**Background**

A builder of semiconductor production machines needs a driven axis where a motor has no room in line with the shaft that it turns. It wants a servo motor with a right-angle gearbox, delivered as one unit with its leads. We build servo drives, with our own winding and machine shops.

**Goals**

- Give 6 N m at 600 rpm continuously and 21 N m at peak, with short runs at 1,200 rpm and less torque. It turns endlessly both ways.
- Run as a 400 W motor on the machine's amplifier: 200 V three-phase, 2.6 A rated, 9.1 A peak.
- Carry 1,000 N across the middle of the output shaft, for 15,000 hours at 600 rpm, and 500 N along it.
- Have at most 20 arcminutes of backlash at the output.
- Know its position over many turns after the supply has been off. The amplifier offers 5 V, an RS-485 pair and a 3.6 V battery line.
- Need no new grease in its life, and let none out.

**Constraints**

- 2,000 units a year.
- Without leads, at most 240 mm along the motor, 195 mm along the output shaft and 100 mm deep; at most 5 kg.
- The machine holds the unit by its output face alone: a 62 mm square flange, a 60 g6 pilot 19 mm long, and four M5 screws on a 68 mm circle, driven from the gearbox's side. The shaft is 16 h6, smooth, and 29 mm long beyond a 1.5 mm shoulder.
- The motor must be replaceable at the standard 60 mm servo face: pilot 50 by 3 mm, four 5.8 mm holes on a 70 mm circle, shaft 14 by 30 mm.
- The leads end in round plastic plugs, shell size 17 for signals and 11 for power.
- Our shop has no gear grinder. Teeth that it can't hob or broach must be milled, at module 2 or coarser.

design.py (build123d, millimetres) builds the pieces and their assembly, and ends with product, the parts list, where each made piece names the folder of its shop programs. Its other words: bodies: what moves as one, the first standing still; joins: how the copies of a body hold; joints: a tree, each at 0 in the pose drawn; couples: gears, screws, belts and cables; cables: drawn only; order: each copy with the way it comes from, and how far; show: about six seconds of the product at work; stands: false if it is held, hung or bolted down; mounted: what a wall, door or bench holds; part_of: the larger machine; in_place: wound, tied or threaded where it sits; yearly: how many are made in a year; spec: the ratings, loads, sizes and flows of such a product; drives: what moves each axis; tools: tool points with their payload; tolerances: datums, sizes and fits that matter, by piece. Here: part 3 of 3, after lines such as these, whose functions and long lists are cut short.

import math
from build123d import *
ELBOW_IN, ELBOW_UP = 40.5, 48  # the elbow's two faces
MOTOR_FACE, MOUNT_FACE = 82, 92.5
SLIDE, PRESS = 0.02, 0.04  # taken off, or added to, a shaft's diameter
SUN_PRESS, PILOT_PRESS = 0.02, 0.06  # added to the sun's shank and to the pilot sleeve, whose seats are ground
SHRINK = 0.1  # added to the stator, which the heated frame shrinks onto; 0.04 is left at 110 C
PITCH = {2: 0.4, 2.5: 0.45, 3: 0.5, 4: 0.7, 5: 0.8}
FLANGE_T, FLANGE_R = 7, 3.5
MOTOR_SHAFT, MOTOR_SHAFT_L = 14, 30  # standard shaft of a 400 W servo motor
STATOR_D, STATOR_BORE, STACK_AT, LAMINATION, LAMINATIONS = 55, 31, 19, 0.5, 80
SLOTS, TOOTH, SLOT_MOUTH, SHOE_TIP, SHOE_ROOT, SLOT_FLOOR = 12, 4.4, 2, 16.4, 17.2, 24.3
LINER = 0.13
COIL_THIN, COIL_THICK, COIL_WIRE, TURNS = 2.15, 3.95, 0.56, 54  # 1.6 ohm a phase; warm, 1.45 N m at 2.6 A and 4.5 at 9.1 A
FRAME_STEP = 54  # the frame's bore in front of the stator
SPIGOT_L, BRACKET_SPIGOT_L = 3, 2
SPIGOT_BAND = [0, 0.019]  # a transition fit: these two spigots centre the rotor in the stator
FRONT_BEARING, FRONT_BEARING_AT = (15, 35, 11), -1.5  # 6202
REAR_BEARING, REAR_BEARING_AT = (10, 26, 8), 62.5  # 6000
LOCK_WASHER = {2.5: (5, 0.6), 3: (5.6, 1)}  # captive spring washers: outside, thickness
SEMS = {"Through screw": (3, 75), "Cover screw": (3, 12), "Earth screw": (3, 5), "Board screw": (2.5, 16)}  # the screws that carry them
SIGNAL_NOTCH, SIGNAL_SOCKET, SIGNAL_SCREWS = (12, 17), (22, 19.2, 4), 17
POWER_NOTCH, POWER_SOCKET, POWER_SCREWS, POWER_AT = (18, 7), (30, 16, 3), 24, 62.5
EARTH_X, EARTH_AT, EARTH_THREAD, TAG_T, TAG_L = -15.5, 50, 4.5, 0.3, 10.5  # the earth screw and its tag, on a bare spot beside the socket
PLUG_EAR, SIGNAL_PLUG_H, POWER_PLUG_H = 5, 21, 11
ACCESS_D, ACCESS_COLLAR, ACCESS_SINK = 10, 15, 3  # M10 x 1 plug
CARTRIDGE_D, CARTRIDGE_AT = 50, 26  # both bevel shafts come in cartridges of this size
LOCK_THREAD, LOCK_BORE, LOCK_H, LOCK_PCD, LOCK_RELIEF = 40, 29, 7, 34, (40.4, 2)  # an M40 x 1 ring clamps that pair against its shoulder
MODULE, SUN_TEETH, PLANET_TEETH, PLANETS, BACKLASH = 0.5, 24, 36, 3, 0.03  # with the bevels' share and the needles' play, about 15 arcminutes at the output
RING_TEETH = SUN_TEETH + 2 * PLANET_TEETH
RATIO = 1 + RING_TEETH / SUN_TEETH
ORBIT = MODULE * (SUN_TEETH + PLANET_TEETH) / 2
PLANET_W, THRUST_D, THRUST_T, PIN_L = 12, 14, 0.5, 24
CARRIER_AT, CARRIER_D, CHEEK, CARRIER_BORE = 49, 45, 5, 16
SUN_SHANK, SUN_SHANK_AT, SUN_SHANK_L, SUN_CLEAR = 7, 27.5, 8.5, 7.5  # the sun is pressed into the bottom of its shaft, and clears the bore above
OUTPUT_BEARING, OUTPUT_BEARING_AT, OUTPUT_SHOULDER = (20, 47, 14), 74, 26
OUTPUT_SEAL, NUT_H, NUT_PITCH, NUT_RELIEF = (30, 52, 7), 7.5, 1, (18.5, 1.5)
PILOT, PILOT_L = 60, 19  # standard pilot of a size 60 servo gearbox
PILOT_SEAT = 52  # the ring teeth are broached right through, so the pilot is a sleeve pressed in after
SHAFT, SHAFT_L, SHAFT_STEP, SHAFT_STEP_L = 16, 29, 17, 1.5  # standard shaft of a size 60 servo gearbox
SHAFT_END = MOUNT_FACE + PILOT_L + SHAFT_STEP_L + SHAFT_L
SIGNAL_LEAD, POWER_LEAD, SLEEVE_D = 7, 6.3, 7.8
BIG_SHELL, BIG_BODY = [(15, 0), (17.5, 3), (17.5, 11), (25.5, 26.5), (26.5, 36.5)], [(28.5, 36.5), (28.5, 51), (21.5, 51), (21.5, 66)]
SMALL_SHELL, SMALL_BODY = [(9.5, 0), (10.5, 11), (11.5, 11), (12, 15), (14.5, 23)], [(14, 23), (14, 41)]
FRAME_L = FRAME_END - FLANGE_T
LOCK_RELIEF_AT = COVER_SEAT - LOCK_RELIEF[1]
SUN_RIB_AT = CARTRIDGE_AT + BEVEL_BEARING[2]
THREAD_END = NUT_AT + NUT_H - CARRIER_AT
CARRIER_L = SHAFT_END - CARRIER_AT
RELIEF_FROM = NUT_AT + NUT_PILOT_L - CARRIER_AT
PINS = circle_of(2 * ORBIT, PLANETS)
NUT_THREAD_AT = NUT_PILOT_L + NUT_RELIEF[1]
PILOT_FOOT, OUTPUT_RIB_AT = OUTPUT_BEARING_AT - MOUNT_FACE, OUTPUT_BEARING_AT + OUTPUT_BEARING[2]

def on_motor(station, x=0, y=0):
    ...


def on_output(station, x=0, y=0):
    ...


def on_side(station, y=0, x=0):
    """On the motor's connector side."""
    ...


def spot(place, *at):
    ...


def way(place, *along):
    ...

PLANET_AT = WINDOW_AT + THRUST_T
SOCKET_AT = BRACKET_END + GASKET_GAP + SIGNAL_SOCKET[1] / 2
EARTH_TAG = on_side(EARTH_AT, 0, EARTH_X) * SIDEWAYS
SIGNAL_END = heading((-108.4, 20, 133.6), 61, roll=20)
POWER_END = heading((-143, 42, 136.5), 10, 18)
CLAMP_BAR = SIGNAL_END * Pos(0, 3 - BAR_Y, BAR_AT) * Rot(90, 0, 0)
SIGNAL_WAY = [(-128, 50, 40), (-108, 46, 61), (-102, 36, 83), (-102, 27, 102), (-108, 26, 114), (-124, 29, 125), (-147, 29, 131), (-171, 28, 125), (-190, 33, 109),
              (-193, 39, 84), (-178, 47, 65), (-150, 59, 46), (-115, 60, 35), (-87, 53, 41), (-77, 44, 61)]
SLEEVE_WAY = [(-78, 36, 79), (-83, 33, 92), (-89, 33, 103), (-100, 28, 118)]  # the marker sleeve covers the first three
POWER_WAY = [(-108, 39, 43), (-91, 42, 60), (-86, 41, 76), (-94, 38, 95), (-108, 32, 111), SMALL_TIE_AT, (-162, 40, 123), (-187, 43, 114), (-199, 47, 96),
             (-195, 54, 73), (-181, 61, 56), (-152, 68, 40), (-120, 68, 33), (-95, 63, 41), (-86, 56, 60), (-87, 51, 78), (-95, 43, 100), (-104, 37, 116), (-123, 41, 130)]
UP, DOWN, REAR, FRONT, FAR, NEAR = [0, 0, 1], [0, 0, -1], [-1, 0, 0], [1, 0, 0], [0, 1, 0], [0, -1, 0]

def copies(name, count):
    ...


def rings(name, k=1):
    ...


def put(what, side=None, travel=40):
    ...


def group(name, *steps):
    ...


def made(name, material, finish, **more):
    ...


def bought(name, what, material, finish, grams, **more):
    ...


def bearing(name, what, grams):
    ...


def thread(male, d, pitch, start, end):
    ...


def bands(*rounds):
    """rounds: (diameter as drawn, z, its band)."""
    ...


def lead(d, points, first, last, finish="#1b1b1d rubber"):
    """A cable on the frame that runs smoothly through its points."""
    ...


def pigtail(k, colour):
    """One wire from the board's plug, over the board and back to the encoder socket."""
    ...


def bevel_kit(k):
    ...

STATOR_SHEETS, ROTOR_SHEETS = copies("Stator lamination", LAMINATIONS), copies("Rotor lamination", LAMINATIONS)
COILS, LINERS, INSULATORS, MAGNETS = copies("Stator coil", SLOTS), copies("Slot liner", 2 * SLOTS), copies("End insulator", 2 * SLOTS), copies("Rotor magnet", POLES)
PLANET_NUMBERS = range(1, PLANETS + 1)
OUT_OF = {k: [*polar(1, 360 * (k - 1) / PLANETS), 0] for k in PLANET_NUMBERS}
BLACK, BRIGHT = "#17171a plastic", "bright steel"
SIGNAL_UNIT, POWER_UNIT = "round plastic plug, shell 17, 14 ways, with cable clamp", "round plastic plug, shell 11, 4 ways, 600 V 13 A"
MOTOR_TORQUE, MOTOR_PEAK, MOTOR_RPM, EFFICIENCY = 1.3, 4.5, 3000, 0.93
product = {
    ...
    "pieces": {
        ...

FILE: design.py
        **made("Carrier shaft", "alloy steel 42CrMo4", BRIGHT, threads=[thread(True, OUTPUT_BEARING[0], NUT_PITCH, (0, 0, RELIEF_FROM + NUT_RELIEF[1]), (0, 0, THREAD_END))]),
        **made("Ring nut", "alloy steel 42CrMo4", BRIGHT, threads=[thread(False, OUTPUT_BEARING[0], NUT_PITCH, (0, 0, NUT_THREAD_AT), (0, 0, NUT_H))]),
        **made("Planet gear", "case-hardening steel 16MnCr5", "steel"),
        **made("Sun gear", "case-hardening steel 16MnCr5", "steel"),
        **made("Bevel gear", "case-hardening steel 16MnCr5", "steel"),
        **made("Sun shaft", "alloy steel 42CrMo4", BRIGHT),
        **made("Bearing sleeve", "steel C45", "steel"),
        **made("Gear washer", "alloy steel 42CrMo4", "steel"),
        **made("Preload ring", "alloy steel 42CrMo4", "ground steel"),
        **made("Input cover", "aluminium 6061-T6", "#19191b anodised aluminium",
               threads=[thread(False, LOCK_THREAD, NUT_PITCH, (0, 0, CARTRIDGE_AT - ELBOW_IN), (0, 0, LOCK_RELIEF_AT))]),
        **made("Lock ring", "steel C45", "steel", threads=[thread(True, LOCK_THREAD, NUT_PITCH, (0, 0, 0), (0, 0, LOCK_H))]),
        **made("Input hub", "alloy steel 42CrMo4", BRIGHT),
        **made("Bearing spacer", "steel C45", "steel"),
        **made("Clamp ring", "steel C45", "blackened steel"),
        **made("Adapter plate", "aluminium 6061-T6", "#19191b anodised aluminium"),
        **made("Motor flange", "aluminium A380", "aluminium"),
        **made("Motor frame", "aluminium 6063-T6", "#343134 paint"),
        **made("Rear bracket", "aluminium A380", "#232225 paint"),
        **made("Stator lamination", "electrical steel M400-50A", "steel"),
        **made("End insulator", "PBT-GF30 V0", "#e6e0cc plastic"),
        **made("Connection board", "FR4", "green"),
        **made("Motor shaft", "steel C45", BRIGHT),
        **made("Rotor lamination", "electrical steel M400-50A", "steel"),
        **made("Magnet retainer", "aluminium 6061-T6", "aluminium"),
        **made("Encoder hub", "aluminium 6061-T6", "aluminium"),
        **made("Encoder support", "PPS-GF40", BLACK),
        **made("Encoder board", "FR4", "green"),
        **made("Cover gasket", "rubber NBR", "black rubber"),
        **made("Encoder cover", "PBT-GF30", "#2c2a2e plastic"),
        **made("Side label", "PET", "white plastic"),
        **made("Nameplate", "PET", "white plastic"),
        **bearing("Output bearing", "angular contact ball bearing 7204 B, 40 degrees, 20 x 47 x 14, matched back to back, light preload", 110),
        **bearing("Front bearing", "BEARING 6202", 45),
        **bearing("Rear bearing", "BEARING 6000", 19),
        **bearing("Hub bearing", "angular contact ball bearing 7904, 20 x 37 x 9, matched back to back, light preload", 37),
        **bearing("Sun bearing", "angular contact ball bearing 7904, 20 x 37 x 9, matched back to back, light preload", 37),
        **bought("Needle bearing cup", "drawn cup needle bearing HK0810, 8 x 12 x 10", "case-hardened sheet steel", BRIGHT, 1.65),
        **bought("Needle bearing needles", "drawn cup needle bearing HK0810, 8 x 12 x 10", "bearing steel 100Cr6 needles in a steel cage", BRIGHT, 1.35),
        **bought("Front circlip", "bore circlip DIN 472 35 x 1.5, groove 37 x 1.6", "spring steel", "blackened spring steel", 3.3),
        **bought("Output seal", "rotary shaft seal 30 x 52 x 7, type A, nbr", "rubber", "black rubber", 21),
        **bought("Input seal", "rotary shaft seal 22 x 35 x 7, type A, fkm", "rubber FKM", "brown rubber", 9),
        **bought("Thrust washer", "shim ring 8 x 14 x 0.5, steel, DIN 988", "hardened steel strip", "steel", 0.4),
        **bought("Mesh shim", "shim ring 12 x 24 x 0.5, steel", "steel strip, cold rolled", "steel", 1.3),
        **bought("Planet pin", "hardened and ground pin 8 h6 x 24, steel", "hardened steel, 60 HRC", "ground steel", 9.5),
        **bought("Dowel", "hardened dowel pin 3 m6 x 8, steel, ISO 8734", "hardened steel, 60 HRC", "ground steel", 0.44),
        **bought("Gear key", "parallel key DIN6885 A 4 x 4 x 8, steel C45", "steel C45", BRIGHT, 0.9),
        **bought("Wave washer", "wave spring washer for bearing 6000, 25.6 x 21.4 x 0.3, 40 N", "spring steel", BRIGHT, 0.37, flexible=True),
        **bought("Access plug", "screw plug DIN908 M10x1, steel, hexagon socket 5", "mild steel S235", "zinc steel", 7.3, threads=[thread(True, ACCESS_D, 1, (0, 0, -1.5), (0, 0, -8))]),
        **bought("Slot liner", f"aramid slot paper {LINER}, creased", "aramid paper", "#efe6c8 paper", 0.11),
        **bought("Stator coil", f"enamelled copper wire {COIL_WIRE}, {TURNS} turns, varnished", "copper", "copper", 12.7),
        **bought("Rotor magnet", "neodymium arc magnet N45SH, 6.8 x 2.5 x 40", "neodymium", "nickel", 5),
        **bought("Code disc", "glass encoder code disc 28 x 14 x 1, three mirrored tracks", "glass", "chrome", 1.2),
        **bought("Turn magnet", "neodymium ring magnet N35SH, 12 x 6 x 1, magnetised across", "neodymium", "nickel", 0.63),
        **bought("Earth tag", "solder tag M3, straight", "brass, tinned", "tinned", 0.1),
        **bought("Board header", "keyed wire-to-board connector, 6 ways, 1.25 pitch, 1 A", "PA6", "#e6e0cc plastic", 0.4),
        **bought("Encoder socket", "servo encoder socket, 9 ways, IP65", "PBT-GF30", BLACK, 5,
                 threads=[thread(False, 2, PITCH[2], (side * SIGNAL_SCREWS / 2, SIGNAL_SOCKET[2], 0), (side * SIGNAL_SCREWS / 2, 0, 0)) for side in (-1, 1)]),
        **bought("Motor encoder plug", "angled servo encoder plug, 9 ways, IP65", "PBT-GF30", BLACK, 10),
        **bought("Power socket", "servo power socket, 3 phase pins and an earth wire, 250 V 10 A, IP65", "PBT-GF30 V0", BLACK, 4),
        **bought("Motor power plug", "angled servo power plug, 3 phases and earth, 250 V 10 A, IP65", "PBT-GF30 V0", BLACK, 8),
        **bought("Signal plug", SIGNAL_UNIT, "PA6-GF30", BLACK, 14),

        **bought("Signal plug shell", SIGNAL_UNIT, "PA6-GF30", BLACK, 10),
        **bought("Signal plug ring", SIGNAL_UNIT, "PA6-GF30", BLACK, 4),
        **bought("Signal plug clamp", SIGNAL_UNIT, "PA6-GF30", BLACK, 0.5),
        **bought("Signal plug screw", SIGNAL_UNIT, "steel", "zinc steel", 0.9),
        **bought("Power plug", POWER_UNIT, "PA6-GF30", BLACK, 5),
        **bought("Power plug shell", POWER_UNIT, "PA6-GF30", BLACK, 3),
        **bought("Power plug ring", POWER_UNIT, "PA6-GF30", BLACK, 3),
        **bought("Bundle tie", "cable tie 3.6 x 140, nylon, 180 N", "pa66", BLACK, 0.7, flexible=True),
        **bought("Lead tie", "cable tie 2.5 x 100, nylon, 80 N", "pa66", "#77787a plastic", 0.25, flexible=True),
        **bought("Marker sleeve", "heat-shrink marker sleeve 9.5 x 28", "polyolefin", "#4a494b plastic", 0.2, flexible=True),
        **{name: {"bought": f"pan head screw with captive spring washer, JIS B 1188, M{d} x {length}, 8.8", "material": "steel", "finish": "zinc steel",
                  "threads": [thread(True, d, PITCH[d], (0, 0, 0), (0, 0, LOCK_WASHER[d][1] - length))]} for name, (d, length) in SEMS.items()},
        "Housing O-ring": {"bought": "ORING 56x1.5"},
        "Cover O-ring": {"bought": "ORING 47x1.5"},
        **{name: {"bought": f"ISO4762 {size}", "finish": "blackened steel"} for name, size in {
            "Gear screw": "M4x12", "Long housing screw": "M4x65", "Short housing screw": "M4x40", "Input cover screw": "M4x16", "Clamp screw": "M4x16 12.9",
            "Adapter screw": "M3x10", "Motor screw": "M5x16"}.items()},
        "Encoder hub screw": {"bought": "low head socket cap screw, DIN 7984, M3 x 8, 8.8", "material": "steel", "finish": "blackened steel",  # it turns below the board's top, clear of the wires
                              "threads": [thread(True, 3, PITCH[3], (0, 0, 0), (0, 0, -8))]},
        **{name: {"bought": f"ISO7045 {size}", "finish": "zinc steel"} for name, size in {"Encoder plug screw": "M2x8", "Power plug screw": "M2.5x12"}.items()},
    },
    # Seats that hold by friction alone keep their grip, and spigots and standard faces their fit, at both ends of these bands.
    "tolerances": {
        "Sun gear": bands((SUN_SHANK + SUN_PRESS, SUN_SHANK_L / 2, [0, 0.009])),
        "Pilot sleeve": bands((PILOT_SEAT + PILOT_PRESS, PILOT_FOOT / 2, [0, 0.017]),
                              (PILOT - SLIDE, PILOT_L / 2, [-0.009, 0.01])),  # the standard pilot, 60 g6
        "Carrier shaft": {**bands((OUTPUT_BEARING[0], OUTPUT_RIB_AT - CARRIER_AT, [0, 0.009]),
                                  (SHAFT, CARRIER_L - SHAFT_L / 2, "h6")),  # the standard shaft
                          "datums": [[OUTPUT_BEARING[0] / 2, 0, OUTPUT_RIB_AT - CARRIER_AT], [ORBIT, 0, CHEEK / 2]]},
        "Motor shaft": bands((MOTOR_SHAFT - SLIDE, -MOTOR_SHAFT_L / 2, [0, 0.011]),
                             (FRONT_BEARING[0], FRONT_BEARING_AT + FRONT_BEARING[2] / 2, [0, 0.008]),
                             (REAR_BEARING[0], REAR_BEARING_AT + REAR_BEARING[2] / 2, [0, 0.006])),
        "Stator lamination": bands((STATOR_D + SHRINK, LAMINATION / 2, [-0.02, 0.06])),
        "Motor frame": bands((STATOR_D, FRAME_L / 2, "H6")),
        "Motor flange": bands((FRAME_STEP, FLANGE_T + SPIGOT_L / 2, SPIGOT_BAND)),
        "Rear bracket": bands((STATOR_D, -BRACKET_SPIGOT_L / 2, SPIGOT_BAND)),
    },
    "bodies": {
        "frame": ["Elbow-1"],
        "carrier": ["Carrier shaft-1", "Ring nut-1", "Preload ring-1", *copies("Output bearing inner ring", 2), *copies("Planet pin", PLANETS),
                    *copies("Thrust washer", 2 * PLANETS), *copies("Needle bearing needles", PLANETS)],
        **{f"planet {k}": [f"Planet gear-{k}", f"Needle bearing cup-{k}"] for k in PLANET_NUMBERS},
        "sun": ["Sun shaft-1", "Sun gear-1", "Preload ring-2", *copies("Sun bearing inner ring", 2), *bevel_kit(2)],
        "rotor": ["Motor shaft-1", *ROTOR_SHEETS, *MAGNETS, *copies("Magnet retainer", 2), "Front bearing inner ring-1", "Rear bearing inner ring-1",
                  "Encoder hub-1", "Code disc-1", "Turn magnet-1", "Encoder hub screw-1", "Input hub-1", "Clamp ring-1", "Clamp screw-1", "Bearing spacer-1",
                  *copies("Hub bearing inner ring", 2), *bevel_kit(1)],
    },
    "joins": [
        *[[sheet, "Motor frame-1", "press"] for sheet in STATOR_SHEETS],  # a shrink fit
        # Bonding varnish on the sheet sets each core into one block; the winding's varnish holds insulators, liners and coils.
        *[[a, b, "glue"] for sheets in (STATOR_SHEETS, ROTOR_SHEETS) for a, b in zip(sheets, sheets[1:])],
        *[[insulator, STATOR_SHEETS[0 if k < SLOTS else -1], "glue"] for k, insulator in enumerate(INSULATORS)],
        *[[coil, part, "glue"] for parts in (LINERS, INSULATORS) for coil, part in zip(2 * COILS, parts)],
        *[[coil, "Connection board-1", "solder"] for coil in COILS],
        ["Power socket-1", "Connection board-1", "solder"], ["Board header-1", "Encoder board-1", "solder"],
        *[[sheet, "Motor shaft-1", "press"] for sheet in ROTOR_SHEETS],
        *[[magnet, cup, "glue"] for magnet in MAGNETS for cup in copies("Magnet retainer", 2)],  # each is also bonded along all the sheets under it
        *[[part, "Motor shaft-1", "press"] for part in (*copies("Magnet retainer", 2), "Front bearing inner ring-1", "Rear bearing inner ring-1")],
        ["Front bearing outer ring-1", "Motor flange-1", "press"], ["Front circlip-1", "Motor flange-1", "snap"],
        ["Code disc-1", "Encoder hub-1", "glue"], ["Turn magnet-1", "Encoder hub-1", "glue"],
        ["Encoder socket-1", "Encoder cover-1", "glue"], ["Power socket-1", "Motor frame-1", "glue"],  # adhesive sealant; a liquid gasket seals both ends of the frame, and the socket to the bracket
        ["Side label-1", "Motor frame-1", "glue"], ["Nameplate-1", "Motor frame-1", "glue"],
        ["Input hub-1", "Motor shaft-1", "clamp"], ["Clamp ring-1", "Input hub-1", "clamp"],
        *[[ring, "Input hub-1", "press"] for ring in copies("Hub bearing inner ring", 2)],
        ["Input seal-1", "Input cover-1", "press"],
        *[[ring, "Sun shaft-1", "press"] for ring in (*copies("Sun bearing inner ring", 2), "Sun gear-1")],
        *[[dowel, "Elbow-1", "press"] for dowel in copies("Dowel", 2)],
        *[[part, "Carrier shaft-1", "press"] for part in (*copies("Planet pin", PLANETS), *copies("Output bearing inner ring", 2))],
        *[[f"Needle bearing cup-{k}", f"Planet gear-{k}", "press"] for k in PLANET_NUMBERS],
        # Thread locker on the threads that turn; on the ring nut it also keeps the grease in.
        ["Ring nut-1", "Carrier shaft-1", "glue"], ["Gear screw-1", "Input hub-1", "glue"], ["Gear screw-2", "Sun shaft-1", "glue"],
        ["Encoder hub screw-1", "Motor shaft-1", "glue"], ["Lock ring-1", "Input cover-1", "glue"],
        ["Output seal-1", "Pilot sleeve-1", "press"], ["Pilot sleeve-1", "Output housing-1", "press"],
    ],
    "joints": [
        {"name": "output", "type": "hinge", "on": "frame", "moves": "carrier", "at": spot(on_output(MOUNT_FACE), 0, 0, 0), "axis": UP},
        *[{"name": f"planet {k}", "type": "hinge", "on": "carrier", "moves": f"planet {k}", "at": spot(on_output(PLANET_AT + PLANET_W / 2), *p), "axis": UP}
          for k, p in zip(PLANET_NUMBERS, PINS)],
        {"name": "sun", "type": "hinge", "on": "frame", "moves": "sun", "at": spot(on_output(SUN_RIB_AT), 0, 0, 0), "axis": UP},
        {"name": "rotor", "type": "hinge", "on": "frame", "moves": "rotor", "at": spot(on_motor(0), 0, 0, 0), "axis": FRONT},
    ],
    "couples": [
        *[{"follows": f"planet {k}", "drive": "output", "ratio": -RING_TEETH / PLANET_TEETH, "between": [f"Planet gear-{k}", "Output housing-1"]} for k in PLANET_NUMBERS],
        {"follows": "sun", "drive": "output", "ratio": RATIO, "between": ["Sun gear-1", "Planet gear-1"]},
        {"follows": "rotor", "drive": "sun", "ratio": 1, "between": ["Bevel gear-1", "Bevel gear-2"]},
    ],
    "drives": [{"joint": "output", "by": ["Stator coil-1", "Rotor magnet-1"], "rated": round(MOTOR_TORQUE * RATIO * EFFICIENCY), "peak": round(MOTOR_PEAK * RATIO * EFFICIENCY),
                "speed": MOTOR_RPM * 6 / RATIO, "brake": False}],  # all twelve coils and ten magnets drive, and reach twice this speed at less torque
    "tools": [{"on": "Carrier shaft-1", "at": spot(on_output(SHAFT_END - SHAFT_L / 2), 0, 0, 0), "payload_kg": 50}],
    # Rails, all from the host's amplifier, which also holds the mains fuse, the overload trip, the battery and the safe torque off that its stop button opens:
    #   200 V three-phase, 2.6 A rated and 9.1 A peak: power plug, power lead (4 x 0.75 mm2), motor power plug and socket, connection board, coils in star.
    #   Earth: the same lead, then the earth wire from the socket to its own screw on the outside of the frame.
    #   5 V 0.1 A, the 3.6 V battery line and the RS-485 pair: signal plug, signal lead (3 shielded pairs of 0.2 mm2), encoder socket, pigtail, encoder board.
    #     On the battery only the board's controller and its two magnetic turn sensors have power, about 10 uA.
    #   There is no brake and no fan.
    "cables": [
        lead(SIGNAL_LEAD, [spot(on_side(SOCKET_AT, SIGNAL_SOCKET[2]), 0, SIGNAL_PLUG_H - 5.5, -SIGNAL_SOCKET[1]), *SIGNAL_WAY, *SLEEVE_WAY, spot(SIGNAL_END, 0, 0, 0), spot(SIGNAL_END, 0, 0, BIG_BODY[0][1])],
             FRONT, way(SIGNAL_END, 0, 0, 1)),
        lead(POWER_LEAD, [spot(on_side(POWER_AT, POWER_SOCKET[2]), 0, POWER_PLUG_H - 5.5, -POWER_SOCKET[1]), *POWER_WAY,
                          spot(POWER_END, 0, 0, 0), spot(POWER_END, 0, 0, SMALL_BODY[0][1])], FRONT, way(POWER_END, 0, 0, 1)),
        *[pigtail(k, colour) for k, colour in enumerate(("orange", "red", "black", "green", "white", "blue"))],  # battery, 5 V, ground, shield, B, A
        lead(1.4, [spot(on_side(POWER_AT - POWER_SOCKET[1] / 2), POWER_NOTCH[0] / 4, POWER_SOCKET[2] / 2, 0), spot(EARTH_TAG, TAG_L, 0, TAG_T + 0.7)],
             FRONT, way(EARTH_TAG, -1, 0, 0), "#9ac22a plastic"),
    ],
    "order": [
        # Both cores leave their dies stacked and locked by their pegs, and are handled as one block each.
        *[group(name, put(sheets[0]), *[put(sheet, REAR, 5) for sheet in sheets[1:]]) for name, sheets in (("stator core", STATOR_SHEETS), ("rotor core", ROTOR_SHEETS))],
        # The stator core is unrolled at its hinges, each tooth is wound in the open, the liners are folded shut and the core is rolled up again.
        group("stator", put("@stator core"), put(LINERS[:SLOTS], REAR, 50), put(LINERS[SLOTS:], REAR, 50), put(INSULATORS[:SLOTS], FRONT, 10), put(INSULATORS[SLOTS:], REAR, 10),
              *[{"put": [coil], "in_place": "wound"} for coil in COILS]),
        # The board is soldered last, so the socket's place doesn't depend on the stack's length.
        group("wound frame", put("Motor frame-1"), put("@stator", REAR, 65), put("Power socket-1", FAR, 15), put("Connection board-1", REAR, 15),
              put("Earth tag-1", FAR, 5), put("Earth screw-1", FAR, 15)),
        group("rotor", put("Motor shaft-1"), put("Magnet retainer-1", REAR, 70), put("@rotor core", REAR, 65),
              put(MAGNETS, REAR, 65), put("Magnet retainer-2", REAR, 30), put(rings("Rear bearing"), REAR, 25)),
        group("bracket", put("Rear bracket-1"), put("Wave washer-1", FRONT, 15)),
        group("disc hub", put("Encoder hub-1"), put("Turn magnet-1", REAR, 5)),
        group("reader", put("Encoder board-1"), put("Board header-1", REAR, 10)),
        group("cover", put("Encoder cover-1"), put("Encoder socket-1", FRONT, 25)),
        group("motor", put("Motor flange-1"), put(rings("Front bearing"), REAR, 20), put("Front circlip-1", REAR, 10), put("@rotor", REAR, 50),
              put("@wound frame", REAR, 85), put("@bracket", REAR, 25), put(copies("Through screw", 4), REAR, 80),
              # The disc is laid on the hub once that is screwed tight, centred within 0.01 by its tracks while the shaft turns, and bonded there.
              put("@disc hub", REAR, 15), put("Encoder hub screw-1", REAR, 15), put("Code disc-1", REAR, 10), put("Encoder support-1", REAR, 15), put("@reader", REAR, 10),
              put(copies("Board screw", 3), REAR, 25), put("Cover gasket-1", REAR, 25), put("@cover", REAR, 25), put(copies("Cover screw", 4), REAR, 35),
              put("Nameplate-1", UP, 10), put("Side label-1", NEAR, 10)),
        *[group(f"planet {k}", put(f"Planet gear-{k}"), put([f"Needle bearing cup-{k}", f"Needle bearing needles-{k}"], UP, 15)) for k in PLANET_NUMBERS],
        group("carrier", put("Carrier shaft-1"),
              *[put(part, OUT_OF[k], 25) for k in PLANET_NUMBERS for part in (f"Thrust washer-{2 * k - 1}", f"@planet {k}", f"Thrust washer-{2 * k}")],
              put(copies("Planet pin", PLANETS), DOWN, 30), put(rings("Output bearing", 1), UP, 70), put("Preload ring-1", UP, 60)),
        group("output stage", put("Output housing-1"), put("Pilot sleeve-1", UP, 25), put("@carrier", DOWN, 100), put(rings("Output bearing", 2), UP, 60),
              put("Ring nut-1", UP, 45), put("Output seal-1", UP, 45)),
        group("sun shaft", put("Sun shaft-1"), put("Sun gear-1", UP, 25), put(rings("Sun bearing", 1), DOWN, 30), put("Preload ring-2", DOWN, 25)),
        group("sun cartridge", put("Bearing sleeve-1"), put("@sun shaft", UP, 40), put(rings("Sun bearing", 2), DOWN, 25),
              *[put(part, DOWN, 20) for part in bevel_kit(2)]),
        group("hub", put("Input hub-1"), put(rings("Hub bearing", 1), FRONT, 40), put(rings("Hub bearing", 2), FRONT, 30)),
        group("input cartridge", put("Input cover-1"), put("@hub", FRONT, 60), put("Lock ring-1", FRONT, 20), put("Bearing spacer-1", FRONT, 20),
              *[put(part, FRONT, 20) for part in bevel_kit(1)], put("Input seal-1", REAR, 30), put("Cover O-ring-1", FRONT, 30)),
        group("signal plug", put("Signal plug-1"), put("Signal plug ring-1", way(SIGNAL_END, 0, 0, 1), 20), put("Signal plug shell-1", way(SIGNAL_END, 0, 0, -1), 15),
              put("Signal plug clamp-1", way(CLAMP_BAR, 0, 0, 1), 10), put(copies("Signal plug screw", 2), way(CLAMP_BAR, 0, 0, 1), 15)),
        group("power plug", put("Power plug-1"), put("Power plug ring-1", way(POWER_END, 0, 0, 1), 25), put("Power plug shell-1", way(POWER_END, 0, 0, -1), 15)),
        put("Elbow-1"), put("Dowel-1", REAR, 10), put("Dowel-2", UP, 10),
        put("@sun cartridge", UP, 45), put("Housing O-ring-1", UP, 25), put("@input cartridge", REAR, 40), put(copies("Input cover screw", 4), REAR, 45),
        put("@output stage", UP, 30), put(copies("Long housing screw", 2), DOWN, 95), put(copies("Short housing screw", 2), DOWN, 95),
        put("Adapter plate-1", REAR, 25), put(copies("Adapter screw", 4), REAR, 30), put("Clamp ring-1", REAR, 20),
        # The clamp screw is started before the motor goes in, and tightened to 4.5 N m after the motor's screws
        put("@motor", REAR, 40), put(copies("Motor screw", 4), REAR, 110), put("Clamp screw-1", FAR, 45), put("Access plug-1", FAR, 15),
        put("Motor power plug-1", FAR, 15), put(copies("Power plug screw", 2), FAR, 25), put("Motor encoder plug-1", FAR, 15), put(copies("Encoder plug screw", 2), FAR, 30),
        put("@signal plug", UP, 20), put("@power plug", UP, 20),
        {"put": ["Marker sleeve-1"], "in_place": "threaded"}, {"put": ["Lead tie-1", "Bundle tie-1"], "in_place": "tied"},
    ],
    "show": [{"move": {"output": 180}, "seconds": 1.5}, {"move": {"output": 90}, "seconds": 1}, {"move": {"output": 720}, "seconds": 2.5, "steady": True},
             {"move": {"output": 0}, "seconds": 2}],
    "spec": {
        "grams": 3960,
        "volts": 200, "watts": 400,
        "mates": [["Output housing-1", "PCD 68"], ["Motor flange-1", "PCD 70"]],
        "loads": [{"on": "Carrier shaft-1", "newtons": 1000, "way": FRONT, "at": spot(on_output(SHAFT_END - SHAFT_L / 2), 0, 0, 0)},
                  {"on": "Carrier shaft-1", "newtons": 500, "way": DOWN, "at": spot(on_output(SHAFT_END), 0, 0, 0)},
                  {"joint": "output", "newton_metres": round(MOTOR_PEAK * RATIO * EFFICIENCY)}],
    },
}
